We make field machinery and sell it through dealers to organic growers of sugar beet and vegetables, whose largest cost is weeding by hand.
We need a solar-powered robot that sows a crop by itself and then weeds it by itself.

1. Volume: 150 a year. It is a premium product. Reliability comes before the last saving, but tooling must pay at this volume.
2. It sows six rows, 500 mm apart, with pelleted seed up to 4.75 mm. Seeds lie 160 mm apart or more and 10 to 25 mm deep. Each row carries 4 kg of seed.
3. It later hoes between the plants in the row, starting before the crop shows, without cutting plants. Hoes for between the rows are a later order; leave places to hang six.
4. It works at 900 m/h or faster on a seedbed, and on slopes up to 10%.
5. It runs on sunlight alone for 12 hours of a clear summer day, 3 of them after dark.
6. Each row follows the ground 40 mm up and down. For turning, the tools lift 100 mm clear of the soil.
7. At most 4.0 m long, 4.0 m wide (gateways) and 1.8 m high (sheds), and under 1,000 kg.
8. A tractor moves it between fields on our existing category 2 bracket, which reaches 400 mm in between the rear wheels. The bracket takes two 28 mm lower pins, each with 56 mm free, starting 412.5 mm from the middle. It also takes a 25.7 mm top hole, 610 mm above them in the same upright plane.
9. It stays outdoors all season, in rain and fertiliser, and is hosed down.
10. It works unattended. Anyone it meets in front or at either side must be able to stop it by touch.
11. One person services it with ordinary tools, and no hand force exceeds 250 N.
12. We cut, bend, weld and machine metal. Suppliers do casting, forging, moulding, forming of plastics, springs, coating and electronics.

# The design

**What the field asks of it**

I plan for 800 kg. On a seedbed I allow 8% rolling resistance, 628 N, and 80 N of drag for each row, 480 N. A 10% slope adds 785 N, so the wheels must push 1,890 N. On the level, 1,108 N at 0.283 m/s is 314 W. With motor and gear losses, controls and row tools I budget a mean of 550 W. I also allow a 200 N side push at each row's discs.

The hardest case is the tractor. With the centre of mass about 0.96 m ahead of the hitch pins, the top link pulls 7.85 kN × 0.96 / 0.61 = 12.4 kN. I size for 12.5 kN, and twice that at a bump.

**Three wheels that miss six rows**

Four wheels on a stiff frame leave one in the air on rough ground, or need a pivoting axle. Three always stand. With the rear wheels 2,000 mm apart and the front wheel in the middle, each 175 mm tyre runs midway between two rows, 162 mm from either.

Driving only the front wheel would save a motor, but it carries about 2.9 kN. At a grip of 0.5 it pushes 1.45 kN, which is too little. The two rear wheels carry about 4.3 kN with the rows lifted and push 2.15 kN. They also steer by their speed difference, so the front wheel simply trails its swivel by 180 mm.

The tools hang between the axles. Behind the rear wheels they would add about 1.2 m, break the 4.0 m limit and block the hitch.

**Sun, and the night after it**

Four 400 W modules make a flat roof of 2.3 × 3.5 m. Tilting it by 20° would collect more but raise one edge by 0.8 m, past 1.8 m. Six hours of full sun at 80% give 7.7 kWh, or 14 hours at 550 W.

Four lithium iron phosphate blocks of 12.8 V and 100 Ah hold 5.1 kWh. Four fifths of that lasts 7.4 hours after dark. They take no charge below freezing, which costs some sun on a frosty morning. The mass limit allows lead, which is cheaper and would sit low near the driven wheels, but each lead block weighs 30 kg, too much to lift by hand. A lithium block in the same case weighs 11 kg. That saves 76 kg, and the rear beam's thick wall adds 14. With 62 kg less than planned, and 1.5 kN of rows standing on their gauge wheels, the rear wheels carry about 3.6 kN. At a grip of 0.5 they push 1.8 kN, only just what the lighter robot needs on a 10% slope. If they slip there in the test, ballast must go beside them. The isolator cuts every load but the cabinet's fan, while the parked robot still charges.

**Wheel drives and swivel**

Each rear wheel has a 400 W motor with brake and a 400:1 gearbox: 1.27 N m × 400 × 0.85 = 430 N m. At 7.5 rpm on a 360 mm radius this gives 1,020 m/h and, from both wheels, 2,390 N. The wheel shaft runs in two 32008 taper roller bearings in a housing welded through a hollow leg. The gearbox therefore carries torque only. U-bolts hold the legs on the rear beam.

The swivel spindle is 50 mm thick at its lower bearing. An estimated 1,530 N m at the drives' rated push gives 125 MPa there.

**Knowing where a plant will stand**

A camera can't find a crop that hasn't emerged. The robot instead records each seed's place from a two-antenna satellite receiver and hoes round that place later.

This only works if the seed falls at a known moment. A seed dropped straight from the meter rattles down a hose, and each 0.1 s of scatter is 28 mm in the field. So a valve 28 mm above the soil catches the seed and releases it on command. The meter is an inclined disc with eight cells. A vacuum meter would need a blower running all day out of 550 W.

At 160 mm spacing the robot needs 1.8 seeds a second. The disc gives 2.7 and the hoe's crank 2.0 strokes.

**A knife that steps round the plant**

A crank with 14 mm throw swings the hoe arm, so the knife's tip moves about 54 mm. At mid-stroke the motor's 4 N m make 286 N on the rod and about 145 N at the tip. The knife trips back against a spring at a stone and resets itself.

For hoeing, both toolbars slide 125 mm to the left on their U-bolts and the seeders move up their slots. A greased M12 screw under the cross member moves each toolbar both ways. The plants then pass beside each unit. A separate hoeing toolbar would avoid this work but add mass and another lift.

**Letting rows float, then lifting them**

Each row rides on two gauge wheels and hangs on its own link, so it can float 46 mm down and 88 mm up. Two actuators each lift three rows through a tube that first travels free, then meets the links.

Three rows of about 26 kg, centred 0.4 m behind the pivot, need 306 N m. Even at the actuator's shortest lever, 161 mm, that is 1.9 kN of the 3.5 kN rated, plus an estimated 0.3 kN for springs. The tools rise about 110 mm clear.

**Hanging from the tractor**

The rear beam has an 8 mm wall, both posts and the top beam have 5 mm; other frame tubes mostly have 3 mm. With 5 mm the rear beam's corners would reach an estimated 230 MPa at a bump, about the yield of 304. The 8 mm wall has 1.4 times the section modulus, which brings this to 164 MPa. The top hole lies 75 mm below the top beam's axis. There 12.5 kN bends the 60 mm tube with 0.94 kN m, or 52 MPa at the cable holes in its sides, and the direct pull adds 15. A bump doubles this to 134 MPa. Each lower pin sits in double shear between two 10 mm lugs.

**Stainless sheet, and a few moulds**

Galvanised steel is cheaper, but the zinc would fill the threads and bearing seats that must be machined after welding. Nearly all structure is therefore 304: sawn tube, laser-cut and folded sheet, and turned bar. At 150 robots no casting pattern is needed. Bearing seats and the lift and roof pivot holes are finished after welding, so distortion doesn't matter there.

Opening discs and knives are hardened 420. The roof's edge bands are coated 5052 aluminium.

Six rows make at least 900 of each row piece a year. That suits injection-moulded ASA meter halves with 3 mm walls and 0.6° draft, and rotomoulded HDPE hoppers. Seed discs and valve bodies are machined from acetal.

**Cables and cooling**

Cables enter the cabinet through sealed membranes in its floor and top beam, and follow the tubes. Each row's lead has a 100 mm side loop for float and adjustment. A filter fan moves 40 m³/h, so 100 W of losses warm the air by about 8 K.

**Stopping it by touch**

A cord at 562 mm height runs round five arms to a switch. The cord or the stop button drops two contactors in series, and the wheel brakes close by spring.

**Building and servicing**

Weld and machine the frame, then fit batteries, cabinet, drives, toolbars, rows, front wheel, roof and cord. Rows are built on a bench, then pinned to their clamps on the toolbars.

The roof tilts 30° on gas springs, and a locking tube props it. At 20 °C closing takes 330 N m, about 190 to 220 N at the handle, depending on the angle of pull. At 40 °C the gas pushes 7% harder, 2 × 800 N × 0.83 m × 0.07 = 93 N m more, which makes 240 to 280 N.

**Check against the brief**

1. Volume: the processes suit 150 a year; cost, and whether the moulds pay, must be worked out from quotes. Reliability needs a season's test.
2. Sowing: six rows at 500 mm, met. The depth setting runs from 27 mm to clear of the soil, met. The disc gives 2.7 seeds a second against 1.8, met; its 5 mm cells admit 4.75 mm pellets, and their filling is to be tested. The hopper holds about 6 litres to the rim, so 4 kg fits only if a litre of seed weighs at least 0.67 kg; lighter seed needs a taller hopper.
3. Hoeing: the knife draws back 27 mm short of the plants' line. That is the whole allowance for satellite, steering and seed errors; to be tested. Six spare links are ready for the later hoes.
4. Speed: 1,020 m/h, which keeps 900 up to 11% of wheel slip; if the test shows more, the gearbox needs a lower ratio. The drives have the push for the slope, 2,390 N against 1,890; soil resistance is to be tested, and so is the grip, which has no margin with lithium blocks.
5. Running time: 14 hours, and 7.4 after dark from full batteries, by estimate; to be tested. Twelve hours allow a mean of 640 W. The wheels take about 314 / (0.85 × 0.79) = 470 W, so the other loads must be added up.
6. Float 46 mm at the least, met. Lift about 110 mm, met, but just over 100 with the discs set to their deepest. Deeper tyre tracks would use that up; the end switches must then use the last 2° of the links' slots.
7. Size: 3.45 m long, 3.56 m wide and 1.54 m high, met. The mass of 800 kg is a planning figure, to be checked by weighing.
8. Hitch: 28 mm pins with 56 mm free from 412.5 mm out, and a 25.7 mm hole 610 mm above, met. At a bump the rear beam's corners reach an estimated 164 MPa, about 0.7 of the yield of 304; fatigue at the lugs' welds must still be worked out. Carry it slowly on rough ground until this is tested.
9. Weather: stainless steel and sealed units; to be tested. Missed for the cabinet's fan and outlet, which bear splashes but no hose; they need hose-proof hoods that still pass 40 m³/h.
10. Stopping: the cord is within reach in front and along the sides ahead of the rear beam; the pull that trips its switch round five pulleys is to be tested. Missed beside the rear wheels, where no cord runs. A second cord with its own switch must run past each rear wheel, held clear of the tractor.
11. Service: met for the batteries, which must be lifted 20 mm and weigh 108 N each; lead blocks would weigh 294 N, at a lower price. The roof's hand force is missed in heat, at up to 280 N; it needs weaker gas springs. Sliding the toolbars is met on paper and to be tested: three rows weigh 765 N, and their toolbar, lift and spare links an estimated 390 N, which would take 460 N by hand at a friction of 0.4. The screw needs about 460 N × 12 mm × 0.3 = 1.7 N m, or 11 N on a 150 mm spanner. Changing from sowing to hoeing is slow handwork, the price of using the same toolbars for both jobs.
12. Shop: the work fits your shop and suppliers, except hardening the discs and knives and pickling the welds, which need a further supplier.

**Still to do**

The model that follows has none of these yet, and all hold up its release:

1. Add the side cords.
2. Hood the fan and outlet.
3. Fit weaker gas springs to the roof.

design.py (build123d, millimetres) builds the pieces and their assembly, and ends with product, the parts list, where each made piece names the folder of its shop programs. Its other words: bodies: what moves as one, the first standing still; joins: how the copies of a body hold; joints: a tree, each at 0 in the pose drawn; stops: copies that meet at the end of a range; loops: pins that close a linkage; followers: pushed along until they touch; rolls: how it runs on the floor; springs: their two ends; cables: drawn only; order: each copy with the way it comes from, and how far; show: about six seconds of the product at work; along: threaded on before the wire is fixed; digs: goes into the ground; yearly: how many are made in a year; spec: the ratings, loads, sizes and flows of such a product; drives: what moves each axis; tools: tool points with their payload. Part 1 of 6:

FILE: design.py
"""Three-wheeled solar field robot that sows six rows and hoes round the seeds. x is forward, y to the left, z up."""

import copy
import functools
import math

from build123d import *


# ---------------------------------------------------------------- wheels and frame
TYRE_R, TYRE_W, RIM_R, RIM_SEAT_R = 360, 175, 220, 203
LUGS, LUG_DEPTH, SOIL = 20, 22, 18  # the lugs sink in by SOIL, as deep as the seed is laid
WHEEL_PCD, WHEEL_BOLTS, WHEEL_BORE = 140, 5, 94  # 5 x 140 implement wheel
DISC_Z, DISC_T, FLANGE_T, FLANGE_D = 10, 5, 15, 172  # the wheel's disc from its middle plane; the hub flange
SPIGOT_D, SPIGOT_H, WHEEL_PITCH, WHEEL_CONE = WHEEL_BORE - 0.2, 5, 1.5, 20  # the wheel hangs on the spigot; M14 x 1.5 bolts with 60 degree seats
FLANGE_Z, SHAFT_NOSE_D, HUB_NOSE_D = DISC_Z - FLANGE_T, 46, 68  # each flange is welded on against a shoulder
SEAT, SMALL_SEAT = 0.015, 0.01  # a bearing's seat is this much smaller in radius than its outer ring (N7)
TRACK, REAR_AXLE_X, SWIVEL_X, TRAIL = 2000, 10, 2400, 180
WALL = 3  # frame tubes
REAR_X, REAR_Z, REAR_W, REAR_H, REAR_HALF = 470, 725, 80, 100, 1045
REAR_TOP, REAR_BOTTOM, REAR_BACK, REAR_FRONT = REAR_Z + REAR_H / 2, REAR_Z - REAR_H / 2, REAR_X - REAR_W / 2, REAR_X + REAR_W / 2
CROSS_X, CROSS_Z, CROSS_W, CROSS_HALF = 1565, 620, 80, 1010
CROSS_BACK, CROSS_FRONT, CROSS_TOP = CROSS_X - CROSS_W / 2, CROSS_X + CROSS_W / 2, CROSS_Z + CROSS_W / 2
POST_L, POST_W = 60, 80  # rear post, inside the cabinet
SPINE_W, SPINE_H = 60, 100
TOP_W, TOP_Z, REST_X, REST_HALF, HINGE_X = 60, 1210, -140, 380, 1670
UNDER_TOP = TOP_Z - TOP_W / 2
HITCH_WALL, REAR_WALL = 5, 8  # posts and top beam; rear beam: on the tractor they bear 12.5 kN from the top link, and twice that at a bump
# Nothing of the hitch stands out behind the tyres. The tractor's links don't take these points themselves: they carry the maker's field bracket,
# a frame that stays on the tractor, reaches 400 in between the wheels, hooks under both lower pins and holds the top eye by a level link.
HITCH_SPAN, HITCH_AT, HITCH_MAST, HITCH_T = 825, (-70, 525), 610, 10  # ISO 730 category 2, all three points in one upright plane
HITCH_GAP, HITCH_PIN_D, HITCH_WASHER_T = 56, 28, 3  # each lower pin is in double shear between two lugs
TOP_LINK_HOLE, TOP_LINK_T = 25.7, 8
HITCH_Y, TOP_LINK_Z = HITCH_SPAN / 2, HITCH_AT[1] + HITCH_MAST
BOOM_X0, BOOM_X1, BOOM_Z, BOOM_W, BOOM_H = 1650, 2515, 900, 80, 100
BOOM_BOLTS, BOOM_FOOT, BOOM_END_T = (1830, 1912), (1680, 645), 8
FOOT_T, SHIM_T, STEP_T = 16, 2, 12  # the shim is chosen to take up the welding's error
STEP_Z = BOOM_FOOT[1] - SHIM_T - STEP_T
BRACKET_L, BRACKET_HALF = 335, 36
BRACKET_CHEEK, BRACKET_HOLES = [(BRACKET_L, 36, 6), (0, 114)], [(30, 45), (190, 35)]
FORK_TOP, FORK_HALF, FORK_T, FORK_SHELF_Z = 812, 140, 8, 765
FORK_LEG = [(-147, FORK_TOP), (51, FORK_TOP), (-150, 292, 12), (-218, 308, 12)]
SLEEVE_D, SLEEVE_HEAD_D, SLEEVE_Z, SLEEVE_L = 70, 90, 815, 185
SWIVEL_BEARINGS, SWIVEL_WIDTHS, SWIVEL_STEP = (824, 960), (20, 18), 952  # a 32010 below and a 32007 above
STEP_RADIUS, SWIVEL_SPACER_D = 2, 46

# ---------------------------------------------------------------- rear drives; z runs outward from the leg's inner face
LEG_Y, LEG_W, LEG_T, LEG_INNER_T, LEG_CLAMP_T, LEG_CLAMP_Y = 835, 50, 6, 10, 12, 48
LEG_GAP = LEG_W - LEG_T - LEG_INNER_T
LEG_REACH = REAR_BACK - LEG_CLAMP_T - REAR_AXLE_X
LEG_OUTLINE = [(LEG_REACH, 440), (290, 440, 40), (190, 400, 60), (-85, 55, 30), (-85, -50, 20), (-40, -90, 20), (50, -90, 20), (95, -40, 30),
               (320, 262, 40), (LEG_REACH, 290)]
HOUSING_D, HOUSING_L, GEARBOX_BOLT = 100, 150, 55
DRIVE_BEARINGS, SEAL_Z = (13, 114), 139
JOURNAL_R, JOURNAL_L, KEY_Z, KEY_HALF, KEY_DEPTH = 19, 100, -50, 40, 5  # in the gearbox's hollow output
FACED_REACH, FACED = 75, 0.5  # the gearbox's seat on the leg is milled after welding
LEG_VENTS = [(110, 110), (330, 360)]  # the leg is held by them for milling
WHEEL_Z = TRACK / 2 - LEG_Y - FACED
HOOD_Z, HOOD_L, HOOD_BOLT_Z, GEARBOX_HALF = -140, 270, -75, 70

# ---------------------------------------------------------------- battery box and cabinet
TRAY_X, TRAY_Z, TRAY_T, TRAY_HALF, TRAY_TOP, TRAY_BOLT_Y, TRAY_BOLT_ZS = 20, 505, 4, 385, 760, 356, (552, 650)
BATTERY, BATTERY_X, BATTERY_PITCH, BATTERY_GAP, TRAY_RIB_XS = (330, 171, 215), 210, 175, 12, (110, 310)  # two pairs, with a gap for the middle rod
TIE_ROD_Y, HOLD_W, HOLD_H, HOLD_WALL, PAD_T = 364, 30, 15, 2, 3  # the bar that holds them down, on rubber strips
TIE_ROD_YS = (-TIE_ROD_Y, 0, TIE_ROD_Y)
BATTERY_TOP, POLE_X, POLE_Y, POLE_R, FUSE_L = TRAY_Z + TRAY_T + BATTERY[2], -130, 50, 15, 50  # both poles at the rear end
LID_SCREWS = [(70, 745), (330, 745)]
CAB_BACK, CAB_SEAM, CAB_LAP, CAB_KNEE, CAB_NOSE = 160, 350, 25, 400, 486
CAB_H, CAB_LOW, CAB_HIGH, CAB_T, PANEL_X = UNDER_TOP - REAR_TOP, 200, 230, 3, 380
CAB_SCREWS, ENTRY_X, ENTRY_HALF = (40, 365), 225, 165
DEVICES = {  # on the mounting plate: y, z, width, height, depth
    "Solar charger": [(-73, 1080, 200, 150, 95)], "Controller": [(115, 1115, 110, 80, 70)], "RTK receiver": [(115, 1035, 110, 50, 90)],
    "Wheel driver": [(-133, 945, 80, 70, 45), (-27, 945, 80, 70, 45)], "Lift driver": [(64, 945, 50, 70, 45)], "Converter": [(137, 945, 40, 70, 90)],
    "Contactor": [(-150, 860, 45, 60, 70), (-79, 860, 45, 60, 70)], "Fuse box": [(0, 860, 60, 60, 50)], "Safety relay": [(69, 860, 25, 60, 95)],
    "Isolator": [(140, 835, 55, 110, 100)], "Charge fuse": [(62, 803, 50, 30, 40)]}
PORTS = {"right wheel": -133, "left wheel": -42, "minus": -20, "right tools": 45, "cord": 65, "left tools": 85,
         "plus": 150}  # y in the cabinet's floor
DUCT_INS, DUCT_OUTS, DUCT_REAR = (186, 220, 254), (1440, 1480), 100  # cable holes in the top beam, none of them in its top
DUCT_SEALS = {"Control seal": [(-4, -4, 8), (4, 4.5, 6)], "Signal seal": [(0, 4.5 * k, 4) for k in range(-2, 3)],
              "Solar seal": [(0, 0, 9)]}  # x, y and diameter of the cables that each seals at DUCT_INS
GASKET_GAP, GASKET_T, GASKET_W, COVER_SPACER_D = 2, 3, 15, 10  # a spacer at each screw sets the gasket's squeeze
# A filter fan on the cabinet's roof blows 40 m3/h down over the charger and out through the floor: 100 W of losses warm that air by 8 K
FAN_AT, FAN_W, FAN_H, FAN_THROAT, OUTLET_AT, OUTLET_W, OUTLET_HOLE = (245, -125), 140, 56, 116, (312, -105), 104, 92
RIVET_HOLE, STOP_EAR, CAMERA_EAR, JUNCTION_EAR, SWITCH_EAR = 6, 41, 31, 61, 32  # each unit's screws from its middle
SUNK_RIVET_HOLE, SUNK_RIVET_HEAD, SHEET_WALL = 7, 9, 2  # M5 rivet nuts, flush in the roof frame and the cabinet's walls
PANEL_AT, PANEL_TILT, STOP_Y, CAMERA_Y = (-256, -245, 1035), 40, 300, -120

# ---------------------------------------------------------------- roof; z from its top
ROOF_Z, ROOF_BACK, ROOF_FRONT, ROOF_NOSE, ROOF_HALF, ROOF_OPEN = 1350, -240, 1985, 2080, 1730, 30
BAND_T, BAND_BACK, BAND_FRONT, BAND_NOSE, BAND_FACET = 2, 92, 36, 120, 26
MODULE, MODULE_GAP, MODULE_HOLE, SEAM_LIP = (1046, 1690, 40), 8, 18, 9
ROOF_BEAMS, ROOF_BEAM_W, ROOF_BEAM_H, RAIL_W, RAIL_Y = (-212, 1940), 40, 80, 25, 1713.5
ROOF_MITRE = 30
ROOF_MID, RAFTER_L = sum(ROOF_BEAMS) / 2, ROOF_BEAMS[1] - ROOF_BEAMS[0] - ROOF_BEAM_W
RAFTER_W, INNER_RAFTER_Y, OUTER_RAFTER_Y, INNER_RAFTER_H = 40, 340, 1360, 60
MODULE_XS = [ROOF_MID + s * (MODULE[0] + MODULE_GAP) / 2 for s in (-1, 1)]
MODULE_Y = (MODULE[1] + MODULE_GAP) / 2
SEAM_SEALS = {"Long": 2 * MODULE[0] + MODULE_GAP, "Cross": MODULE[1] + MODULE_GAP // 2 - SEAM_LIP}
MODULE_BOLTS = [x + s * (MODULE[0] / 2 - MODULE_HOLE) for x in MODULE_XS for s in (-1, 1)]
BAND_SCREWS_Y, BAND_SCREWS_X, MAST_SCREW = (22, 580, 1120, 1620), (-100, 550, 1200, 1850), 22
MAST_REACH, AERIAL_REACH, AERIAL_Y = 85, 125, -860
AMBER_AT, WHITE_AT, RED_AT, REFLECTOR_SCREW = (875, -40), (1326, -26), (1537, -45), 42
SENSOR_AT = (2005, -150)
TIE_X, STRUT_LOW, STRUT_HIGH, STRUT_Y, STRUT_TUBE = 340, (860, 1090), (390, 1285), 52, 454
STAY_FOOT, STAY_BORE, STAY_WALL, STAY_SWING = 44, 28.4, 2, 1.07  # the locking tube on the left strut
HINGE_Z, HINGE_T, HINGE_LUG_T, FLOAT = 1280, 8, 12, 5  # each long pivot is located at its left end, and floats by FLOAT each way at its right
SOLAR_SWITCH_X, SOLAR_SWITCH_Z, HANDLE_X, HANDLE_HALF = 230, 1278, -50, 60  # both on the left inner rafter
LOCK_AT = (-140, 1265)

# ---------------------------------------------------------------- toolbar and lift
BAR_X, BAR_Z, BAR_W, BAR_L = 1640, 400, 60, 1420
BAR_MIDS, HANGER_YS, JUNCTION_YS = (-875, 625), (-625, 375), (-240, 240)
# Drawn set for sowing, each row unit over its row. For hoeing, both toolbars are slid WEED_SHIFT to the left on their U-bolts and the seeders are
# pushed up their slots: the plants then pass WEED_SHIFT to the right of each unit, 92 clear of its wheels, where only the knife reaches them.
WEED_SHIFT = 125
# A screw under the cross member slides each toolbar: it turns in a fork on the frame, and in a tapped lug on the clamp of one upright
SHIFT_AT, SHIFT_T, SHIFT_LUG, SHIFT_FLOAT = (1572, 550), 8, 28, 0.4
SHIFT_YS = [max(ys) - WEED_SHIFT / 2 for ys in zip(BAR_MIDS, HANGER_YS)]
UPRIGHT_W, LIFT_POST_TOP, HANGER_TOP, UPRIGHT_PITCH, UPRIGHT_CLAMP_Y = 50, 1082, 850, 50, 45
UPRIGHT_BOLT = 1.5 * UPRIGHT_PITCH  # from the cross member's middle; other holes set the toolbar a pitch higher or lower
UPRIGHT_HOLES = [(0, CROSS_Z - UPRIGHT_BOLT + k * UPRIGHT_PITCH - BAR_Z - BAR_W / 2) for k in range(-1, 6)]
POST_SLEEVE_D, POST_SLEEVE_WALL, WASHER_T = 12, 1.5, 1.6  # a sleeve on each bolt keeps it from crushing the post
TIE_HOLES = [(0, 90 + 120 * k) for k in range(4)]  # for cable ties; a lift post is too long for the mill to cut slots
LIFT_AXIS, LIFT_TUBE_AT, LIFT_TUBE_D, LIFT_EYE, ACTUATOR_TOP = (1630, 320), (1780, 420), 42.4, (1775, 460), (1705, 1028)
LIFT_TUBE_WALL, EAR_T, CLEVIS_HALF = 4, 5, 10
LIFT_STROKE, LIFT_FREE, LIFT_CLEAR = 180, 65, 115  # the tube meets the links of level rows at LIFT_FREE, and their tools are clear at LIFT_CLEAR
ROW_YS, PARKED_YS = [-1250 + 500 * k for k in range(6)], [-1500 + 500 * k for k in range(6)]

# ---------------------------------------------------------------- row unit; x from ROW_X, y from the row's middle
ROW_X = 1000
PIVOT_A, PIVOT_B = (LIFT_AXIS[0] - ROW_X, LIFT_AXIS[1]), (460, 245)
PLATE_Y, PLATE_T, SEEDER_T, ROW_T, HOE_T = -53, 8, 5, 4, 6  # thicknesses for a push from the side
PLATE_IN = PLATE_Y + PLATE_T
PIVOT_L, PIVOT_D, BUSH_L, SHOULDER_L, HOE_SLEEVE_L = 69, 25, 9, 80, 71.6
LINK_MID, LINK_HALF = PLATE_Y + PIVOT_L / 2, (SHOULDER_L - 0.2) / 2  # a pivot's nut seats on the shoulder, and leaves the link 0.8 of end float
LINK_SLOPE = math.degrees(math.atan2(PIVOT_A[1] - PIVOT_B[1], PIVOT_A[0] - PIVOT_B[0]))
STOP_R, STOP_SLOT, LEVER_ANGLE, PARK_R, PARK_ANGLE = 50, 12.3, -10, 75, 42
LINK_RANGE, CARRIER_RANGE = (-17, 35), (-28, 17)  # the lift turns the link by 33; a lifted row hangs nearly level, its hopper under the spine
CLAMP_BOLT_YS = (LINK_MID - 17, LINK_MID + 17)
LINK_WEB, CLIP_U, CLIP_Y, CLIP_REACH = 58, 115, 5, 13  # the cable's clip on the link's web
GAUGE_R, GAUGE_W, GAUGE_XS = 90, 65, (-385, 386)
GAUGE_Z = SOIL + GAUGE_R
SPRING_FROM, SPRING_TO = (497, 165), (666, 165)
CLOD_BOLTS, COVER_X, SEEDER_BOLTS, SHELF_BOLTS = [(460, 128), (481, 128)], -147, [(165, 250), (215, 250)], [(270, 255), (320, 255)]
SEEDER_UP, SEEDER_DOWN = 25, 10  # in its slots: from 27 deep to 7 clear of the soil
COVER_BOLTS = [(COVER_X, 245), (COVER_X, 303)]
DISC_AT, DISC_R, DISC_THICK, DISC_LEAN, DISC_TOUCH, DISC_OFFSET, DISC_PCD = (186, 95.5), 95, 3, 6, -45, 9.95, 48
DISC_SHIM = 1  # a pack behind each bearing, chosen so that the two edges just touch where they enter the soil
PRESS_AT, PRESS_R, PRESS_PIVOT, PRESS_STOP, PRESS_RANGE, PRESS_ARM_Y = (-48, 70), 65, (80, 142), (88, 174), (-2, 8), 17
PRESS_HOOK, PRESS_EAR = (6, 129), (6, 22, 76)  # the spring between them brings the tyre's load to 36 N in the furrow and 50 on the surface
PRESS_SPRING = (2, 17, 11, 42, 54)  # wire, outside diameter, coils, free and fitted length over the hooks
CHEEK_T, CHEEK_KNEE, CHEEK_SOLE, CHEEK_GAP = 2, 27, 4, 9  # the cheeks close in to the furrow's shape, and hold it open as far as the press wheel
VALVE_X, VALVE_Z, VALVE_HALF, VALVE_TOP, VALVE_BOLTS, VALVE_STROKE = 48, 46, 12.5, 88, [(69, 72), (83, 72)], 9
VALVE_BLOCK, VALVE_SLIT, VALVE_ROOT, SOLENOID_X, PIPE_MITRE = [(32, 29), (97, VALVE_TOP)], 5.2, 61.5, 60, 60
METER_HALF, METER_WALL, METER_AT, METER_TILT, CELL_R, CELLS = 40, 3, (72, 322), 35, 29, 8
METER_OUTLINE = [(5, 412), (200, 440), (232, 426), (350, 452), (325, 365), (255, 345), (235, 330), (190, 322), (178, 286), (146, 252), (64, 252),
                 (34, 294), (22, 372)]
SEED_DISC_R, SHROUD_GAP, SHROUD_T, SHROUD_US, SHROUD_SCREWS = 34, 0.3, 4, (-42.5, 60.5), [(-37, -20), (46, 0)]
METER_PIVOT, METER_SWING = (64, 225), 20  # both its bolts run in slots about the spout's lower end, so that tilting it only bends the hose
SPOUT_D, SPOUT_WALL, SPOUT_FROM, SPOUT_LAP, SADDLE_X, SADDLE_Z = 10, 0.5, 158, 15, 70, 280
METER_BOLTS, METER_SCREWS, DRAFT = [(172, 339), (216, 339)], [(41, 345), (143, 268), (316, 424)], 0.6
FRONT_COVER, FRONT_T, FRONT_SCREWS = (4, -38, 78, 38), 4, [(u, s * 31) for s in (-1, 1) for u in (10, 41, 72)]  # up and across the meter's front
FRONT_WINDOW, FRONT_SEAL_T, FRONT_GAP, FRONT_HOLE_DEPTH = (17, -24, 65, 24), 3, 1.85, 8
GLAND_US, GLAND_Y, METER_LEADS, METER_LEAD_Z, INSERT_DEPTH = (29, 53), 12, (200, 226), 326, 10.5
BULKHEAD_X, MOTOR_LEAD_Z, METER_GASKET_T, METER_GASKET_GAP = 191, 352, 1, 0.7  # the board has a sealed room of its own
SHIELD_W, BRUSH_US, BRUSH_W, BRUSH_L = -5.2, (-16.4, -12.2), -14, 16  # the shield clears a 4.75 pellet; a brush strikes off doubles
DRAIN_AT, DRAIN_ANGLE, DRAIN_D = (35, 292.5), 202, 18  # at the chamber's lowest point: it empties hopper and meter
BOARD_AT, BOARD_TILT, BOARD, BOARD_HOLES = (262, -30, 386), 18, (90, 50), [(sx * 41, sy * 21) for sx in (-1, 1) for sy in (-1, 1)]
BOARD_PLUGS = {"bus": (22, -17), "hoe": (22, 18), "meter": (-38, -2), "valve": (-8, 19), "sensor": (-25, 19)}
HOPPER_AT, HOPPER_TILT, HOPPER_WALL, HOPPER_DEPTH, OUTLET_X = (140, 0, 518), 5, 3, 150, -73
HOPPER_SIDE = [(-239, 30), (-236, -40), (-100, -HOPPER_DEPTH), (-45, -HOPPER_DEPTH), (236, -40), (239, 30)]
HOPPER_END = [(-90, 60), (-88, -19), (-24, -169), (24, -169), (88, -19), (90, 60)]
LATCH_X, LATCH_DEPTH, LATCH_PAD, LATCH_REACH = -25, 122, 12, 72
LID_STUDS = [(-190, -11), (190, -11)]  # the lid's flared skirt rides over their domes and snaps on by 0.8; a pull under its rim frees it
HOE_MOTOR_AT, HOE_SHELF_Z, HOE_BOLT, HOE_THROW, HOE_PIVOT, HOE_PIN_Y = (295, 8), 230, 29, 14, (400, PLATE_Y - PIVOT_D / 2), -80
HOE_ROD_L, CRANK_Z, HOE_ARM_Z, HOE_ARM_Y = HOE_MOTOR_AT[1] - HOE_PIN_Y - HOE_THROW, 210, 204, -112
HOE_FLANGE_T, HOE_CAP_Z = 12, 66
HOE_SHAFT_R, STAY_REACH, HOE_ARM_T = 6, 28, 8
# At a stone the knife swings back and up about its upper screw, from 60 N on the blade to 180 at the slot's end; its spring resets it
KNIFE_PIVOT, KNIFE_STOP_R, KNIFE_TRIP, KNIFE_DEPTH, KNIFE_SHOULDER = (226, 80), 28, 50, 10, 3.15
KNIFE_BOLTS, KNIFE_HOOKS = [KNIFE_PIVOT, (KNIFE_PIVOT[0], KNIFE_PIVOT[1] - KNIFE_STOP_R)], [(271, 70), (350, 160)]
KNIFE_SPRING = (3.5, 30, 17, 94, 120)  # wire, outside diameter, coils, free and fitted length over the hooks
KNIFE_PAST = 27  # as drawn the knife's tip is so far past the plants' line; half a turn of the crank draws it back as far short of it

# ---------------------------------------------------------------- stop cord
ARM_T, ARM_FLANGE, CORD_Z, PULLEY_REACH, PULLEY_HALF = 3, 36, 562, 44, 16
REAR_ARM_L, SIDE_ARM_L, SIDE_ARM_ANGLE, SIDE_ARM_Y, SIDE_TAB_L, NOSE_ARM_L, RIB_T = 640, 786, 28.5, 1005, 66, 455, 4
REAR_ARM_BOLTS, SIDE_ARM_BOLTS, NOSE_ARM_BOLTS = [(-65, 22), (-25, -22)], [(-33, 14), (-33, -14)], [(-27, 20), (-27, -20)]
CORD_BAR_X, CORD_BAR_Z, CORD_BAR_HALF, CORD_BAR_PITCH, CORD_HANGER_Y, SWITCH_Y = 520, 590, 900, 40, 720, -560
CORD_ANCHOR_Y, TENSIONER_L, KEEPER_REACH = 500, 170, 43  # the far end's spring; the keeper leaves the cord no room to jump off

X, Y, Z = Vector(1, 0, 0), Vector(0, 1, 0), Vector(0, 0, 1)
UP = (Align.CENTER, Align.CENTER, Align.MIN)


# ================================================================ sketch and feature helpers
def on_plane(plane, points):
    """Corners (u, v) or (u, v, radius) of a plane, as (point, radius)."""
    return [(plane.from_local_coords((p[0], p[1], 0)), p[2] if len(p) > 2 else 0) for p in points]


def at_x(x, points):
    return on_plane(Plane.YZ.offset(x), points)


def at_y(y, points):
    return on_plane(Plane.XZ.offset(-y), points)


def at_z(z, points):
    return on_plane(Plane.XY.offset(z), points)


def corners(*points):
    return [(Vector(p[:3]), p[3] if len(p) > 3 else 0) for p in points]


def rect(u0, v0, u1, v1, r=0):
    return [(u0, v0, r), (u1, v0, r), (u1, v1, r), (u0, v1, r)]


def both_sides(half):
    """An outline that is symmetric in its second coordinate, from one half."""
    return [*half, *[(p[0], -p[1], *p[2:]) for p in reversed(half)]]


def polar(centre, r, angle):
    return centre[0] + r * math.cos(math.radians(angle)), centre[1] + r * math.sin(math.radians(angle))


def bolt_circle(d, count, start=0):
    return [polar((0, 0), d / 2, start + 360 * k / count) for k in range(count)]


def outline(points):
    """The flat face inside these corners, each rounded by its radius as far as its sides allow."""
    ps, n = [p for p, _ in points], len(points)
    ways = [(ps[(k + 1) % n] - ps[k]).normalized() for k in range(n)]
    turns = [math.radians(ways[k - 1].get_angle(ways[k])) for k in range(n)]
    cuts = [r * math.tan(turn / 2) for (_, r), turn in zip(points, turns)]
    room = [min(1, (ps[(k + 1) % n] - ps[k]).length / max(cuts[k] + cuts[(k + 1) % n], 1e-9)) for k in range(n)]
    cuts = [cut * min(room[k - 1], room[k]) for k, cut in enumerate(cuts)]
    edges = []
    for k in range(n):
        start, end = ps[k] + ways[k] * cuts[k], ps[(k + 1) % n] - ways[k] * cuts[(k + 1) % n]
        if cuts[k] > 1e-6:
            edges.append(Edge.make_tangent_arc(ps[k] - ways[k - 1] * cuts[k], ways[k - 1], start))
        if (end - start).length > 1e-6:
            edges.append(Edge.make_line(start, end))
    return Face(Wire(edges))


def grown(points, by):
    return Face(outline(points).outer_wire().offset_2d(by, Kind.INTERSECTION)) if by else outline(points)


def pad(points, way, mode=Mode.ADD):
    """Extrudes an outline along a vector."""
    extrude(outline(points), amount=way.length, dir=way.normalized(), mode=mode)


def pocket(points, way):
    pad(points, way, Mode.SUBTRACT)


def pins(d, points, way, mode=Mode.ADD):
    """Round bosses from each point along a vector."""
    with Locations(*[Plane(p, z_dir=way) for p, _ in points]):
        Cylinder(d / 2, way.length, align=UP, mode=mode)


def holes(d, points, way):
    pins(d, points, way, Mode.SUBTRACT)


def drilled(d, floor, way):
    """A blind hole from its floor outward, with the drill's 118 degree point under it."""
    holes(d, [(floor, 0)], way)
    with Locations(Plane(floor, z_dir=-way)):
        Cone(d / 2, 0, d / 2 / math.tan(math.radians(59)), align=UP, mode=Mode.SUBTRACT)


def rivet_seats(points, way):
    """Countersunk holes for M5 rivet nuts in a wall whose outside looks along way."""
    with Locations(*[Plane(p, z_dir=way) for p, _ in points]):
        CounterSinkHole(SUNK_RIVET_HOLE / 2, SUNK_RIVET_HEAD / 2, SHEET_WALL, 90)


def slot(a, b, w):
    """Corners of a slot of width w between the centres a and b."""
    along = (Vector(b) - Vector(a)).normalized() * (w / 2)
    across = Vector(-along.Y, along.X)
    return [(p.X, p.Y, w / 2) for p in (Vector(a) - along - across, Vector(b) + along - across, Vector(b) + along + across,
                                        Vector(a) - along + across)]


def curved_slot(y, centre, r, angles, w, depth):
    """A slot about a pivot, cut along y."""
    with BuildSketch(Plane.XZ.offset(-y)) as sketch:
        SlotArc(Edge.make_three_point_arc(*[polar(centre, r, a) for a in (angles[0], sum(angles) / 2, angles[1])]), w)
    extrude(sketch.sketch, amount=depth, dir=Y, mode=Mode.SUBTRACT)


def turned(profile, mode=Mode.ADD):
    """Revolves a profile of (radius, z) about z."""
    revolve(outline(at_y(0, profile)), Axis.Z, mode=mode)


def ring_profile(bore, d, z0, z1, c=0.5):
    """A bush's profile with all four edges chamfered."""
    a, b = bore / 2, d / 2
    return [(a + c, z0), (b - c, z0), (b, z0 + c), (b, z1 - c), (b - c, z1), (a + c, z1), (a, z1 - c), (a, z0 + c)]


def box_tube(plane, w, h, wall, start, end):
    """Rectangular tube along the plane's normal."""
    with BuildSketch(plane.offset(start)) as section:
        RectangleRounded(w, h, 1.5 * wall)
        RectangleRounded(w - 2 * wall, h - 2 * wall, 0.5 * wall, mode=Mode.SUBTRACT)
    extrude(section.sketch, amount=end - start)


def normal_of(face):
    return sum((a.cross(b) for (a, _), (b, _) in zip(face, face[1:] + face[:1])), Vector()).normalized()


def folded(t, behind, *faces, r=None):
    """Sheet of thickness t with one surface through these flat outlines, bent on each edge that two of them share.
    behind: the side of the first outline on which the metal lies. r: the inside radius."""
    r = r or (t if t < 3 else 1.25 * t if t < 6 else 1.5 * t)
    faces = [list(face) for face in faces]
    if normal_of(faces[0]).dot(behind) < 0:
        faces[0].reverse()

    def shared(f, g):
        for k, m in ((k, m) for k in range(len(f)) for m in range(len(g))):
            if (f[k][0] - g[(m + 1) % len(g)][0]).length + (f[(k + 1) % len(f)][0] - g[m][0]).length < 1e-4:
                return k, m

    seams = []
    for j in range(1, len(faces)):
        if not any(shared(f, faces[j]) for f in faces[:j]):
            faces[j].reverse()
        seams.append(next((i, j, *shared(faces[i], faces[j])) for i in range(j) if shared(faces[i], faces[j])))
    normals, flats, solids = [normal_of(f) for f in faces], [list(f) for f in faces], []
    for i, j, k, m in seams:
        a, b = faces[i][k][0], faces[i][(k + 1) % len(faces[i])][0]
        along, angle = (b - a).normalized(), normals[i].get_angle(normals[j])
        inward = {i: normals[i].cross(along), j: along.cross(normals[j])}
        outside = inward[j].dot(normals[i]) > 0
        setback, spans = (r + t * outside) * math.tan(math.radians(angle) / 2), []
        for f, first in ((i, k), (j, m)):
            n, ends = len(faces[f]), []
            for corner, neighbour in ((first, (first - 1) % n), ((first + 1) % n, (first + 2) % n)):
                side = (faces[f][neighbour][0] - faces[f][corner][0]).normalized()
                side = side if side.dot(inward[f]) > 0.3 else inward[f]
                flats[f][corner] = (faces[f][corner][0] + side * (setback / side.dot(inward[f])), 0)
                ends.append((flats[f][corner][0] - a).dot(along))
            spans.append(sorted(ends))
        p, q = (a + inward[i] * setback + along * s for s in (max(spans[0][0], spans[1][0]), min(spans[0][1], spans[1][1])))
        section = Face(Wire.make_polygon([p, q, q + normals[i] * t, p + normals[i] * t]))
        solids.append(Solid.revolve(section, angle, Axis(p + normals[i] * (r + t if outside else -r), -along if outside else along)))
    solids += [Solid.extrude(outline(flat), normal * t) for flat, normal in zip(flats, normals)]
    add(solids[0].fuse(*solids[1:], tol=1e-4).clean())


def strip(t, behind, path, y0, y1):
    """A strip between y0 and y1, bent along a path of (x, z)."""
    folded(t, behind, *[corners((a[0], y0, a[1]), (a[0], y1, a[1]), (b[0], y1, b[1]), (b[0], y0, b[1])) for a, b in zip(path, path[1:])])


def channel(t, edge, near, far, y0, y1, behind):
    """Two cheeks at y0 and y1 and the web between them; both cheeks begin with the web's edge."""
    web = [*at_y(y0, edge), *at_y(y1, edge[::-1])]
    folded(t, behind, web, at_y(y0, [*edge, *near]), at_y(y1, [*edge, *far]))


def facing(point, way, x=None):
    """The place at a point whose z looks along way."""
    return Plane(point, z_dir=way, x_dir=x).location


def xz(p, y=0):
    return Vector(p[0], y, p[1])


# ================================================================ frame
def make_rear_beam():
    with BuildPart() as part:
        box_tube(Plane.ZX, REAR_H, REAR_W, REAR_WALL, -REAR_HALF, REAR_HALF)
        holes(9, at_x(REAR_W / 2, [(s * (REAR_HALF + u), z) for s in (-1, 1) for u, z in REAR_ARM_BOLTS]), -X * REAR_WALL)
        holes(4, at_z(-REAR_H / 2, [(0, SWITCH_Y + s * SWITCH_EAR) for s in (-1, 1)]), Z * REAR_WALL)
    return part.part


def make_cross_member():
    with BuildPart() as part:
        box_tube(Plane.ZX, CROSS_W, CROSS_W, WALL, -CROSS_HALF, CROSS_HALF)
        holes(9, at_x(CROSS_W / 2, [(s * (SIDE_ARM_Y + u), z) for s in (-1, 1) for u, z in SIDE_ARM_BOLTS]), -X * WALL)
        holes(RIVET_HOLE, at_z(CROSS_W / 2, [(0, y + s * JUNCTION_EAR) for y in JUNCTION_YS for s in (-1, 1)]), -Z * WALL)
    return part.part


def make_spine():
    with BuildPart() as part:
        box_tube(Plane.YZ, SPINE_W, SPINE_H, WALL, 0, CROSS_BACK - REAR_BACK - POST_L)
        holes(6, at_z(-SPINE_H / 2, [(300, 0)]), Z * WALL)  # vent
    return part.part


def make_rear_post():
    with BuildPart() as part:
        box_tube(Plane.XY, POST_L, POST_W, HITCH_WALL, 0, CAB_H)
        holes(6, at_x(-POST_L / 2, [(0, 30)]), X * HITCH_WALL)  # vent
    return part.part


def make_front_post():
    with BuildPart() as part:
        box_tube(Plane.XY, CROSS_W, CROSS_W, HITCH_WALL, 0, UNDER_TOP - CROSS_TOP)
        holes(6, at_x(CROSS_W / 2, [(0, 30)]), -X * HITCH_WALL)  # vent
    return part.part


def make_top_beam():
    with BuildPart() as part:
        box_tube(Plane.YZ, TOP_W, TOP_W, HITCH_WALL, 0, HINGE_X - REST_X - TOP_W)
        holes(25, at_z(-TOP_W / 2, [(x - REST_X - TOP_W / 2, 0) for x in (*DUCT_INS, *DUCT_OUTS)]), Z * HITCH_WALL)
        holes(25, at_y(-TOP_W / 2, [(DUCT_REAR - REST_X - TOP_W / 2, 0)]), Y * TOP_W)
    return part.part


def make_rest_tube():
    with BuildPart() as part:
        box_tube(Plane.ZX, TOP_W, TOP_W, WALL, -REST_HALF, REST_HALF)
        holes(RIVET_HOLE, at_z(-TOP_W / 2, [(0, STOP_Y + s * STOP_EAR) for s in (-1, 1)]), Z * WALL)
    return part.part


HINGE_LUG_Y = INNER_RAFTER_Y - RAFTER_W / 2 - HINGE_LUG_T
HINGE_ENDS = {1: HINGE_LUG_Y - 1.5 - HINGE_T, -1: HINGE_LUG_Y - 1.5 - HINGE_T - FLOAT}


def make_hinge_tube():
    with BuildPart() as part:
        box_tube(Plane.ZX, TOP_W, TOP_W, WALL, -HINGE_ENDS[-1], HINGE_ENDS[1])
        holes(RIVET_HOLE, at_x(TOP_W / 2, [(CAMERA_Y + s * CAMERA_EAR, 0) for s in (-1, 1)]), -X * WALL)
    return part.part


def make_hinge_plate():
    with BuildPart() as part:
        pad(at_y(-HINGE_T / 2, [(-27.5, TOP_Z - 27.5 - HINGE_Z, 3), (27.5, TOP_Z - 27.5 - HINGE_Z, 3), (27.5, -40, 40), (20, 20, 20), (-20, 20, 20),
                                (-27.5, -40, 40)]), Y * HINGE_T)
        holes(14, at_y(-HINGE_T / 2, [(0, 0)]), Y * HINGE_T)
    return part.part


def make_front_gusset():
    with BuildPart() as part:
        drop = REAR_TOP - CROSS_Z + 20
        pad(at_y(-2.5, [(0, 0), (-150, 0), (-150, -12), (-14, -drop), (0, -drop)]), Y * 5)
    return part.part


def make_rear_gusset():
    with BuildPart() as part:
        pad(at_z(-5, both_sides([(0, 190), (14, 190), (190, 22)])), Z * 5)
    return part.part


def make_battery_hanger():
    with BuildPart() as part:
        cheek = [(REAR_FRONT - 8, REAR_BOTTOM), (REAR_FRONT - 8, REAR_BOTTOM - 15, 5), (REAR_BACK + 34, TRAY_Z + 12, 5)]
        channel(5, [(REAR_BACK, TRAY_Z + 12), (REAR_BACK, REAR_BOTTOM)], cheek, cheek, -32, 32, X)
        holes(11, at_x(REAR_BACK, [(0, z) for z in TRAY_BOLT_ZS]), X * 5)
    return part.part


def make_hitch_lug():  # it wraps three walls of the rear beam
    (x, z), back, front, under = HITCH_AT, REAR_BACK, REAR_FRONT + 0.5, REAR_BOTTOM
    with BuildPart() as part:
        pad(at_y(-HITCH_T / 2, [(x - 34, z - 44, 34), (back, under - 42, 80), (front + 20, under - 24, 20), (front + 20, REAR_TOP - 20, 8),
                                (front, REAR_TOP - 20), (front, under), (back, under), (back, REAR_TOP - 6), (back - 22, REAR_TOP - 6, 10),
                                (back - 70, under + 12, 80), (x - 34, z + 24, 34)]), Y * HITCH_T)
        holes(HITCH_PIN_D + 0.5, at_y(-HITCH_T / 2, [HITCH_AT]), Y * HITCH_T)
    return part.part


HITCH_RIB_RUN = Vector(HITCH_AT[0] - REAR_BACK, 0, HITCH_AT[1] - REAR_BOTTOM - 5)


def make_hitch_rib():  # the web between a pin's two lugs, which takes the side sway on the road
    with BuildPart() as part:
        pad(at_z(0, rect(0, 0, round(HITCH_RIB_RUN.length) - 55, HITCH_GAP)), Z * 5)
    return part.part


def make_top_link_fork():  # one on each side of the top beam: it leads the pull into that wall, and doubles it
    axis = TOP_Z - TOP_LINK_Z
    with BuildPart() as part:
        pad(at_y(-TOP_LINK_T / 2, [(-38, axis + 21, 4), (-38, -32, 32), (33, -32, 32), (33, axis - 24, 12), (90, axis - 24, 30), (135, axis - 8, 8),
                                   (135, axis + 8, 8), (90, axis + 21, 30)]), Y * TOP_LINK_T)
        holes(TOP_LINK_HOLE, at_y(-TOP_LINK_T / 2, [(0, 0)]), Y * TOP_LINK_T)
    return part.part


def make_strut_bracket():
    with BuildPart() as part:
        top, cheek = UNDER_TOP - STRUT_LOW[1], [(90, 40, 10), (30, -20, 10), (-20, -20, 15), (-20, 8, 15), (2, 26, 10)]
        channel(6, [(2, top), (90, top)], cheek, cheek, -STRUT_Y, STRUT_Y, -Z)
        holes(10, at_y(-STRUT_Y, [(0, 0)]), Y * 2 * STRUT_Y)
    return part.part


def make_boom_bracket():  # the brake can't fold so deep a U: one cheek is welded on
    with BuildPart() as part:
        folded(4, Z, at_z(0, rect(0, -BRACKET_HALF, BRACKET_L, BRACKET_HALF)), at_y(-BRACKET_HALF, [(0, 0), (BRACKET_L, 0), *BRACKET_CHEEK]))
        holes(13, at_z(0, [(x - CROSS_FRONT, 0) for x in BOOM_BOLTS]), Z * 4)
        holes(8, at_y(-BRACKET_HALF, BRACKET_HOLES), Y * 4)
    return part.part


def make_bracket_cheek():
    with BuildPart() as part:
        pad(at_y(BRACKET_HALF, [(0, 4), (BRACKET_L, 4), *BRACKET_CHEEK]), -Y * 4)
        holes(8, at_y(BRACKET_HALF, BRACKET_HOLES), -Y * 4)
    return part.part


def make_boom_step():
    with BuildPart() as part:
        pad(at_z(0, both_sides([(0, 50), (BOOM_FOOT[0] - CROSS_FRONT + 32, 32, 20)])), Z * STEP_T)
        holes(17.5, at_z(0, [(BOOM_FOOT[0] - CROSS_FRONT, 0)]), Z * STEP_T)
    return part.part


def make_step_gusset():
    with BuildPart() as part:
        pad(at_y(-2.5, [(0, 0), (92, 0), (92, -8), (10, -46), (0, -46)]), Y * 5)
    return part.part


def make_shift_fork():  # open to the front, from where the toolbar brings its screw
    (x, z), low = SHIFT_AT, CROSS_Z - CROSS_W / 2
    with BuildPart() as part:
        pad(at_y(-SHIFT_T / 2, [(x - 14, low), (x - 14, z - 16, 8), (x + 14, z - 16, 4), (x + 14, low)]), Y * SHIFT_T)
        pocket(at_y(-SHIFT_T / 2, [(x - 6.5, z - 6.5, 6.5), (x + 16, z - 6.5), (x + 16, z + 6.5), (x - 6.5, z + 6.5, 6.5)]), Y * SHIFT_T)
    return part.part


def make_boom_shim():
    with BuildPart() as part:
        pad(at_z(0, rect(-28, -28, 28, 28, 12)), Z * SHIM_T)
        holes(17.5, at_z(0, [(0, 0)]), Z * SHIM_T)
    return part.part


def make_panel_bracket():
    with BuildPart() as part:
        x = REST_X - TOP_W / 2 - PANEL_AT[0]
        knee = (x, x * math.tan(math.radians(PANEL_TILT)))
        strip(4, -Z, [polar((0, 0), -50, PANEL_TILT), (x - 4, knee[1] - 4 * knee[1] / x), (x - 4, TOP_Z + 15 - PANEL_AT[2])], -30, 30)
        holes(6.6, on_plane(PANEL_PLANE, [(-30, 0), (30, 0)]), -PANEL_PLANE.z_dir * 4)
    return part.part


PANEL_PLANE = Plane.XY.rotated((0, -PANEL_TILT, 0))


def make_lock_lug():
    with BuildPart() as part:
        pad(at_y(0, [(-22, 0), (22, 0), (16, 42, 16), (-16, 42, 16)]), Y * 6)
        holes(10.5, at_y(0, [(0, LOCK_AT[1] - TOP_Z - TOP_W / 2)]), Y * 6)
    return part.part


def make_cord_bar():
    with BuildPart() as part:
        box_tube(Plane.ZX, 25, 25, 2, -CORD_BAR_HALF, CORD_BAR_HALF)
        holes(8, at_x(-12.5, [(s * (CORD_BAR_HALF - CORD_BAR_PITCH * k), 0) for s in (-1, 1) for k in range(1, 5)]), X * 25)
    return part.part


def cord_hanger(hole):
    with BuildPart() as part:
        x, z = CORD_BAR_X - 12.5, REAR_BOTTOM
        pad(at_y(-1.5, [(REAR_X - 25, z), (REAR_X - 25, CORD_BAR_Z - 18, 10), (x, CORD_BAR_Z - 18, 5), (x, CORD_BAR_Z + 14),
                        (REAR_X + 20, CORD_BAR_Z + 35, 10), (REAR_X + 20, z)]), Y * 3)
        holes(hole, at_y(-1.5, [(REAR_X, CORD_BAR_Z + 5)]), Y * 3)
    return part.part


def make_cord_hanger():
    return cord_hanger(25)


def make_cord_anchor():
    return cord_hanger(9)


# ================================================================ boom, swivel and front wheel
def make_boom():
    with BuildPart() as part:
        box_tube(Plane.YZ, BOOM_W, BOOM_H, WALL, 0, BOOM_X1 - BOOM_X0)
        holes(20.2, at_z(-BOOM_H / 2, [(x - BOOM_X0, 0) for x in BOOM_BOLTS]), Z * BOOM_H)
        holes(SLEEVE_D + 0.2, at_z(-BOOM_H / 2, [(SWIVEL_X - BOOM_X0, 0)]), Z * BOOM_H)
    return part.part


def make_boom_sleeve():
    return plain_ring(14, 20, BOOM_H)


def make_boom_leg():
    with BuildPart() as part:
        h = BOOM_Z - BOOM_H / 2 - BOOM_FOOT[1] - FOOT_T
        cheek = [(70, h), (8, h), (0, 0)]
        channel(4, [(55, 0), (92, h - 1)], cheek, cheek, -39, 39, -X)
    return part.part


def make_boom_foot():
    with BuildPart() as part:
        pad(at_z(0, rect(-33, -40, 32, 40, 5)), Z * FOOT_T)
        holes(16, at_z(0, [(0, 0)]), Z * FOOT_T)
    return part.part


def make_boom_end():
    with BuildPart() as part:
        pad(at_x(0, rect(-BOOM_W / 2, -BOOM_H / 2, BOOM_W / 2, BOOM_H / 2, 4.5)), X * BOOM_END_T)
        holes(8, at_x(0, NOSE_ARM_BOLTS), X * BOOM_END_T)
    return part.part


def make_swivel_sleeve():
    low, high = SWIVEL_BEARINGS[0] + SWIVEL_WIDTHS[0] - SLEEVE_Z, SWIVEL_BEARINGS[1] - SLEEVE_Z
    with BuildPart() as part:  # its head bears under the boom; the seats are bored after welding
        r, head, neck, wide, narrow = SLEEVE_D / 2, SLEEVE_HEAD_D / 2, BOOM_Z - BOOM_H / 2 - SLEEVE_Z, 40 - SEAT, 31 - SEAT
        turned([(41, 0), (head - 1, 0), (head, 1), (head, neck - 1), (head - 1, neck), (r, neck), (r, SLEEVE_L - 0.5), (r - 0.5, SLEEVE_L),
                (32, SLEEVE_L), (narrow, SLEEVE_L - 1), (narrow, high), (28, high), (28, low + 2), (35, low + 2), (35, low), (wide, low), (wide, 1)])
    return part.part


def make_swivel_cap():
    with BuildPart() as part:  # a screwdriver under its bead prises it off
        r = SLEEVE_D / 2 + 2
        turned([(29.8, -8), (30.4, -8), (31.03, -6.5), (31.03, 0), (r, 0, 1), (r, 2, 1), (31, 2), (31, 6, 3), (0, 6), (0, 5), (29.8, 5, 2)])
    return part.part


SPINDLE_D, SPINDLE_COLLAR_D, SWIVEL_TOP = 50, 60, SWIVEL_BEARINGS[1] + SWIVEL_WIDTHS[1]


def make_swivel_spindle():  # 1530 N m at the drives' rated push make 125 MPa in the lower journal, and 58 at the step under the top bearing
    with BuildPart() as part:  # the collar's root has the tool's radius
        low, seat, step, top = (z - FORK_TOP for z in (FORK_SHELF_Z - 3, SWIVEL_BEARINGS[0], SWIVEL_STEP, SWIVEL_TOP - 0.2))
        r, collar, tight, land = SPINDLE_D / 2, SPINDLE_COLLAR_D / 2, (SPINDLE_D + 0.01) / 2, seat + SWIVEL_WIDTHS[0]  # k6
        turned([(0, low), (r - 1, low), (r, low + 1), (r, 0), (collar, 0), (collar, seat - 1), (collar - 1, seat), (tight, seat), (tight, land),
                (r - 0.2, land + 1), (r - 0.2, step - 1), (r - 1.2, step), (17.5, step, STEP_RADIUS), (17.5, top - 1), (16.5, top), (0, top)])
        holes(12, at_z(top, [(0, 0)]), -Z * 30)
    return part.part


def make_swivel_spacer():  # it is faced to the length that leaves the taper bearings 0.05 of end play
    with BuildPart() as part:
        turned(ring_profile(36, SWIVEL_SPACER_D, 0, SWIVEL_BEARINGS[1] - SWIVEL_STEP))
        turned([(18, 0), (18 + STEP_RADIUS, 0), (18, STEP_RADIUS)], Mode.SUBTRACT)  # it clears the step's radius
    return part.part


def make_swivel_washer():
    with BuildPart() as part:
        pins(43, at_z(0, [(0, 0)]), Z * 5)
        holes(13, at_z(0, [(0, 0)]), Z * 5)
    return part.part


def fork_half(s):  # the brake can't fold so deep a U: two halves, butt-welded under the boom
    with BuildPart() as part:
        folded(FORK_T, -Z, [*at_y(0, FORK_LEG[:2]), *at_y(s * FORK_HALF, FORK_LEG[1::-1])], at_y(s * FORK_HALF, FORK_LEG))
        holes(SPINDLE_D + 0.3, at_z(FORK_TOP, [(0, 0)]), -Z * FORK_T)
        holes(13, at_y(s * FORK_HALF, [(-TRAIL, TYRE_R), (-TRAIL + 14, TYRE_R + 60)]), -Y * s * FORK_T)
    return part.part


def make_left_fork_half():
    return fork_half(1)


def make_right_fork_half():
    return fork_half(-1)


FORK_FACE = Plane(xz(FORK_LEG[1]), x_dir=xz(FORK_LEG[2]) - xz(FORK_LEG[1]), z_dir=(xz(FORK_LEG[2]) - xz(FORK_LEG[1])).cross(Y)).offset(-6)
FORK_IN = FORK_HALF - FORK_T


def make_fork_face():
    with BuildPart() as part:
        pad(at_z(0, both_sides([(11, FORK_IN - 13), (26, FORK_IN), (420, FORK_IN), (420, FORK_IN - 12, 4), (76, FORK_IN - 38, 14)])), Z * 4)
    return part.part


def make_fork_shelf():
    with BuildPart() as part:
        pad(at_z(0, rect(-140, -FORK_IN, 24, FORK_IN, 3)), Z * 6)
        pocket(at_z(0, rect(16, -SPINDLE_D / 2, 30, SPINDLE_D / 2)), Z * 6)
        holes(SPINDLE_D + 0.3, at_z(0, [(0, 0)]), Z * 6)
    return part.part


FRONT_BEARING_Z, FRONT_HUB_HALF = 38, 55


def make_front_hub():
    with BuildPart() as part:  # seats for two sealed 6205 bearings, bored after welding
        seat, end, nose = 26 - SMALL_SEAT, FRONT_HUB_HALF, HUB_NOSE_D / 2
        bore = [(27, end), (seat, end - 1), (seat, FRONT_BEARING_Z), (23, FRONT_BEARING_Z)]
        turned([*both_sides(bore), (34, -end), (35, 1 - end), (35, FLANGE_Z), (nose, FLANGE_Z), (nose, end - 1), (nose - 1, end)])
    return part.part

def make_front_axle():
    with BuildPart() as part:
        end = FORK_IN - 0.2
        turned(both_sides([(0, end), (11.5, end), (12.5, end - 1), (12.5, FRONT_BEARING_Z), (15.5, FRONT_BEARING_Z)]))
        for s in (-1, 1):
            holes(12, at_z(s * end, [(0, 0)]), -Z * s * 30)
    return part.part


def make_axle_spacer():
    with BuildPart() as part:
        turned(ring_profile(26, 32, 0, FORK_IN - FRONT_BEARING_Z - 15))
    return part.part


def hub_flange(bore):  # its face and spigot are turned after welding
    with BuildPart() as part:
        pins(FLANGE_D, at_z(0, [(0, 0)]), Z * FLANGE_T)
        turned([(0, FLANGE_T), (SPIGOT_D / 2, FLANGE_T), (SPIGOT_D / 2, FLANGE_T + SPIGOT_H - 0.5), (SPIGOT_D / 2 - 0.5, FLANGE_T + SPIGOT_H),
                (0, FLANGE_T + SPIGOT_H)])
        holes(bore, at_z(0, [(0, 0)]), Z * (FLANGE_T + SPIGOT_H))
        holes(14, at_z(0, bolt_circle(WHEEL_PCD, WHEEL_BOLTS)), Z * FLANGE_T)
    return part.part


def make_front_flange():
    return hub_flange(HUB_NOSE_D + 0.2)


def make_rear_flange():
    return hub_flange(SHAFT_NOSE_D + 0.2)


def make_rim():
    r, top = RIM_SEAT_R, DISC_Z + DISC_T
    with BuildPart() as part:
        turned([(r, 70), (RIM_R, 72), (RIM_R, 82), (RIM_R - 4, 82), (RIM_R - 7, 76), (r - 4, 74, 7), (r - 5, 46), (r - 22, 38), (r - 24, 20),
                (150, 20), (132, top + 16, 10), (108, top + 16, 10), (94, top),
                (WHEEL_BORE / 2, top), (WHEEL_BORE / 2, DISC_Z), (96, DISC_Z), (110, top + 11), (130, top + 11), (148, 16), (r - 24, 16),
                (r - 24, -20), (r - 5, -44), (r - 4, -74, 7),
                (RIM_R - 7, -76), (RIM_R - 4, -82), (RIM_R, -82), (RIM_R, -72), (r, -70), (r, -42), (r - 20, -18), (r - 19, 35), (r, 43)])
        with Locations(*[(x, y, top) for x, y in bolt_circle(WHEEL_PCD, WHEEL_BOLTS)]):
            CounterSinkHole(8, WHEEL_CONE / 2, DISC_T, 60)
        holes(22, at_z(DISC_Z, bolt_circle(WHEEL_PCD, WHEEL_BOLTS, 36)), Z * DISC_T)
        pins(9, corners((0, -r + 16, 38)), Vector(0, 14, 30))  # valve
    return part.part


def make_wheel_bolt():
    drop = (WHEEL_CONE / 2 - 7) / math.tan(math.radians(30))
    with BuildPart() as part:
        hexagon(19, 3, 12)
        turned([(0, 3), (11.7, 3), (WHEEL_CONE / 2, 0), (7.2, 0.35 - drop), (7, 0.35 - drop), (7, -21), (6, -22), (0, -22)])
    return part.part


def make_tyre():
    r, half, root = RIM_SEAT_R, TYRE_W / 2, TYRE_R - LUG_DEPTH
    with BuildPart() as tread:
        turned(both_sides([(root - 48, half - 6), (TYRE_R - 32, half - 2), (TYRE_R - 13, half - 9), (TYRE_R - 4, 52), (TYRE_R, 24)]))
    with BuildPart() as lug:
        pad(at_x(root - 60, [(-18, -10), (6, -10), (50, 42), (70, half), (42, half), (25, 42)]), X * 100)
        add(tread.part, mode=Mode.INTERSECT)
    hands = (lug.part, lug.part.mirror(Plane.XY))
    with BuildPart() as part:
        turned(both_sides([(r, 48), (r, 69), (RIM_R + 1, 71), (268, half + 3, 80), (root - 24, half - 12), (root - 7, 56), (root, 20)]))
        add([copy.deepcopy(hands[k % 2]).rotate(Axis.Z, 180 * k / LUGS) for k in range(2 * LUGS)])
        turned(both_sides([(r - 1, 56), (268, half - 12), (root - 30, half - 22), (root - 11, 24)]), Mode.SUBTRACT)
    return part.part


# ================================================================ rear drives
def leg_plate(t):
    pad(at_y(-t / 2, LEG_OUTLINE), Y * t)
    holes(HOUSING_D + 0.3, at_y(-t / 2, [(0, 0)]), Y * t)


def inner_leg_blank():
    with BuildPart() as part:
        leg_plate(LEG_INNER_T)
        holes(10, at_y(-LEG_INNER_T / 2, rect(-GEARBOX_BOLT, -GEARBOX_BOLT, GEARBOX_BOLT, GEARBOX_BOLT)), Y * LEG_INNER_T)
        holes(8, at_y(-LEG_INNER_T / 2, LEG_VENTS), Y * LEG_INNER_T)
    return part.part


def inner_leg_plate(s):
    with BuildPart() as part:
        add(inner_leg_blank())
        pocket(at_y(-s * LEG_INNER_T / 2, rect(-120, -120, FACED_REACH, FACED_REACH, 10)), Y * s * FACED)
    return part.part


def make_inner_leg_plate():
    return inner_leg_plate(1)


def make_right_inner_leg_plate():
    return inner_leg_plate(-1)


def make_outer_leg_plate():
    with BuildPart() as part:
        leg_plate(LEG_T)
    return part.part


def make_upper_leg_strip():
    with BuildPart() as part:
        strip(3, -Z, [(LEG_REACH, 436), (291, 436), (192, 396), (-81, 53), (-81, -44)], -LEG_GAP / 2, LEG_GAP / 2)
    return part.part


def make_lower_leg_strip():
    with BuildPart() as part:
        strip(3, Z, [(LEG_REACH - 1, 294), (317, 266), (92, -37), (48, -86), (-34, -86)], -LEG_GAP / 2, LEG_GAP / 2)
    return part.part


def make_leg_clamp():
    with BuildPart() as part:
        pad(at_x(0, rect(-70, -85, 70, 85, 10)), -X * LEG_CLAMP_T)
        holes(13, at_x(0, rect(-LEG_CLAMP_Y, -REAR_H / 2 - 6, LEG_CLAMP_Y, REAR_H / 2 + 6)), -X * LEG_CLAMP_T)
    return part.part


def make_bearing_housing():
    inner, outer = DRIVE_BEARINGS
    with BuildPart() as part:  # seats for two 32008 bearings and a 50 x 72 seal, bored after welding
        r, seat = HOUSING_D / 2, 34 - SEAT
        turned([(41, 0), (r - 1, 0), (r, 1), (r, HOUSING_L - 1), (r - 1, HOUSING_L), (37, HOUSING_L), (36, HOUSING_L - 1), (36, SEAL_Z),
                (35, SEAL_Z), (seat, SEAL_Z - 1), (seat, outer), (31, outer),
                (31, inner + 19), (seat, inner + 19), (seat, inner), (35, inner - 1), (40, inner - 1), (40, 1)])
    return part.part


def make_wheel_shaft():
    with BuildPart() as part:  # M40 x 1.5 for the lock nut, DIN 6885 keyseat
        shoulder, nose, r = DRIVE_BEARINGS[1] + 19, WHEEL_Z + 52, JOURNAL_R - 0.02
        turned([(0, -JOURNAL_L), (r - 1, -JOURNAL_L), (r, 1 - JOURNAL_L), (r, 1), (20, 2), (20, shoulder), (24, shoulder), (25, shoulder + 2),
                (25, WHEEL_Z + FLANGE_Z), (SHAFT_NOSE_D / 2, WHEEL_Z + FLANGE_Z), (SHAFT_NOSE_D / 2, nose - 6), (18, nose), (0, nose)])
        pocket(at_y(JOURNAL_R - KEY_DEPTH, slot((0, KEY_Z - KEY_HALF), (0, KEY_Z + KEY_HALF), 10)), Y * 6)
    return part.part


def make_drive_hood():
    with BuildPart() as part:
        top = GEARBOX_HALF + 2
        strip(2, -Z, [(102, 30), (72, top), (-72, top), (-108, 34), (-108, -55)], -HOOD_L / 2, HOOD_L / 2)
        holes(9, at_z(top, rect(-25, HOOD_Z - HOOD_BOLT_Z, 25, HOOD_BOLT_Z - HOOD_Z)), -Z * 2)
    return part.part


def make_drive_gearbox():
    with BuildPart() as part:
        pad(at_z(0, rect(-GEARBOX_HALF, -GEARBOX_HALF + 1, GEARBOX_HALF, GEARBOX_HALF - 1, 14)), -Z * 14)
        turned([(0, 3), (39.5, 3), (39.97, 2.5), (39.97, 0), (58, 0), (58, -118), (50, -126), (50, -140), (0, -140)])
        pad(at_y(40, rect(-38, HOOD_BOLT_Z - 14, 38, HOOD_BOLT_Z + 14, 4)), Y * (GEARBOX_HALF - 40))
        holes(50, at_z(3, [(0, 0)]), -Z * 3)
        holes(60.2, at_z(0.2, [(0, 0)]), -Z * (JOURNAL_L + 5.2))
        holes(11, at_z(0, rect(-GEARBOX_BOLT, -GEARBOX_BOLT, GEARBOX_BOLT, GEARBOX_BOLT)), -Z * 14)
        holes(8, at_y(GEARBOX_HALF, [(s * 25, HOOD_BOLT_Z) for s in (-1, 1)]), -Y * 15)
    return part.part


def make_drive_output():
    with BuildPart() as part:
        turned([(JOURNAL_R + 0.5, 0), (30, 0), (30, -JOURNAL_L - 4.8), (JOURNAL_R, -JOURNAL_L - 4.8), (JOURNAL_R, -0.5)])
        pocket(at_z(0, rect(-5.02, 0, 5.02, JOURNAL_R + 3.3)), -Z * (JOURNAL_L + 5))
    return part.part


def make_drive_motor():
    with BuildPart() as part:
        pad(at_z(-140, rect(-45, -45, 45, 45, 14)), -Z * 88)
        pad(at_x(40, rect(-24, -210, 24, -160, 5)), X * 22)
    return part.part
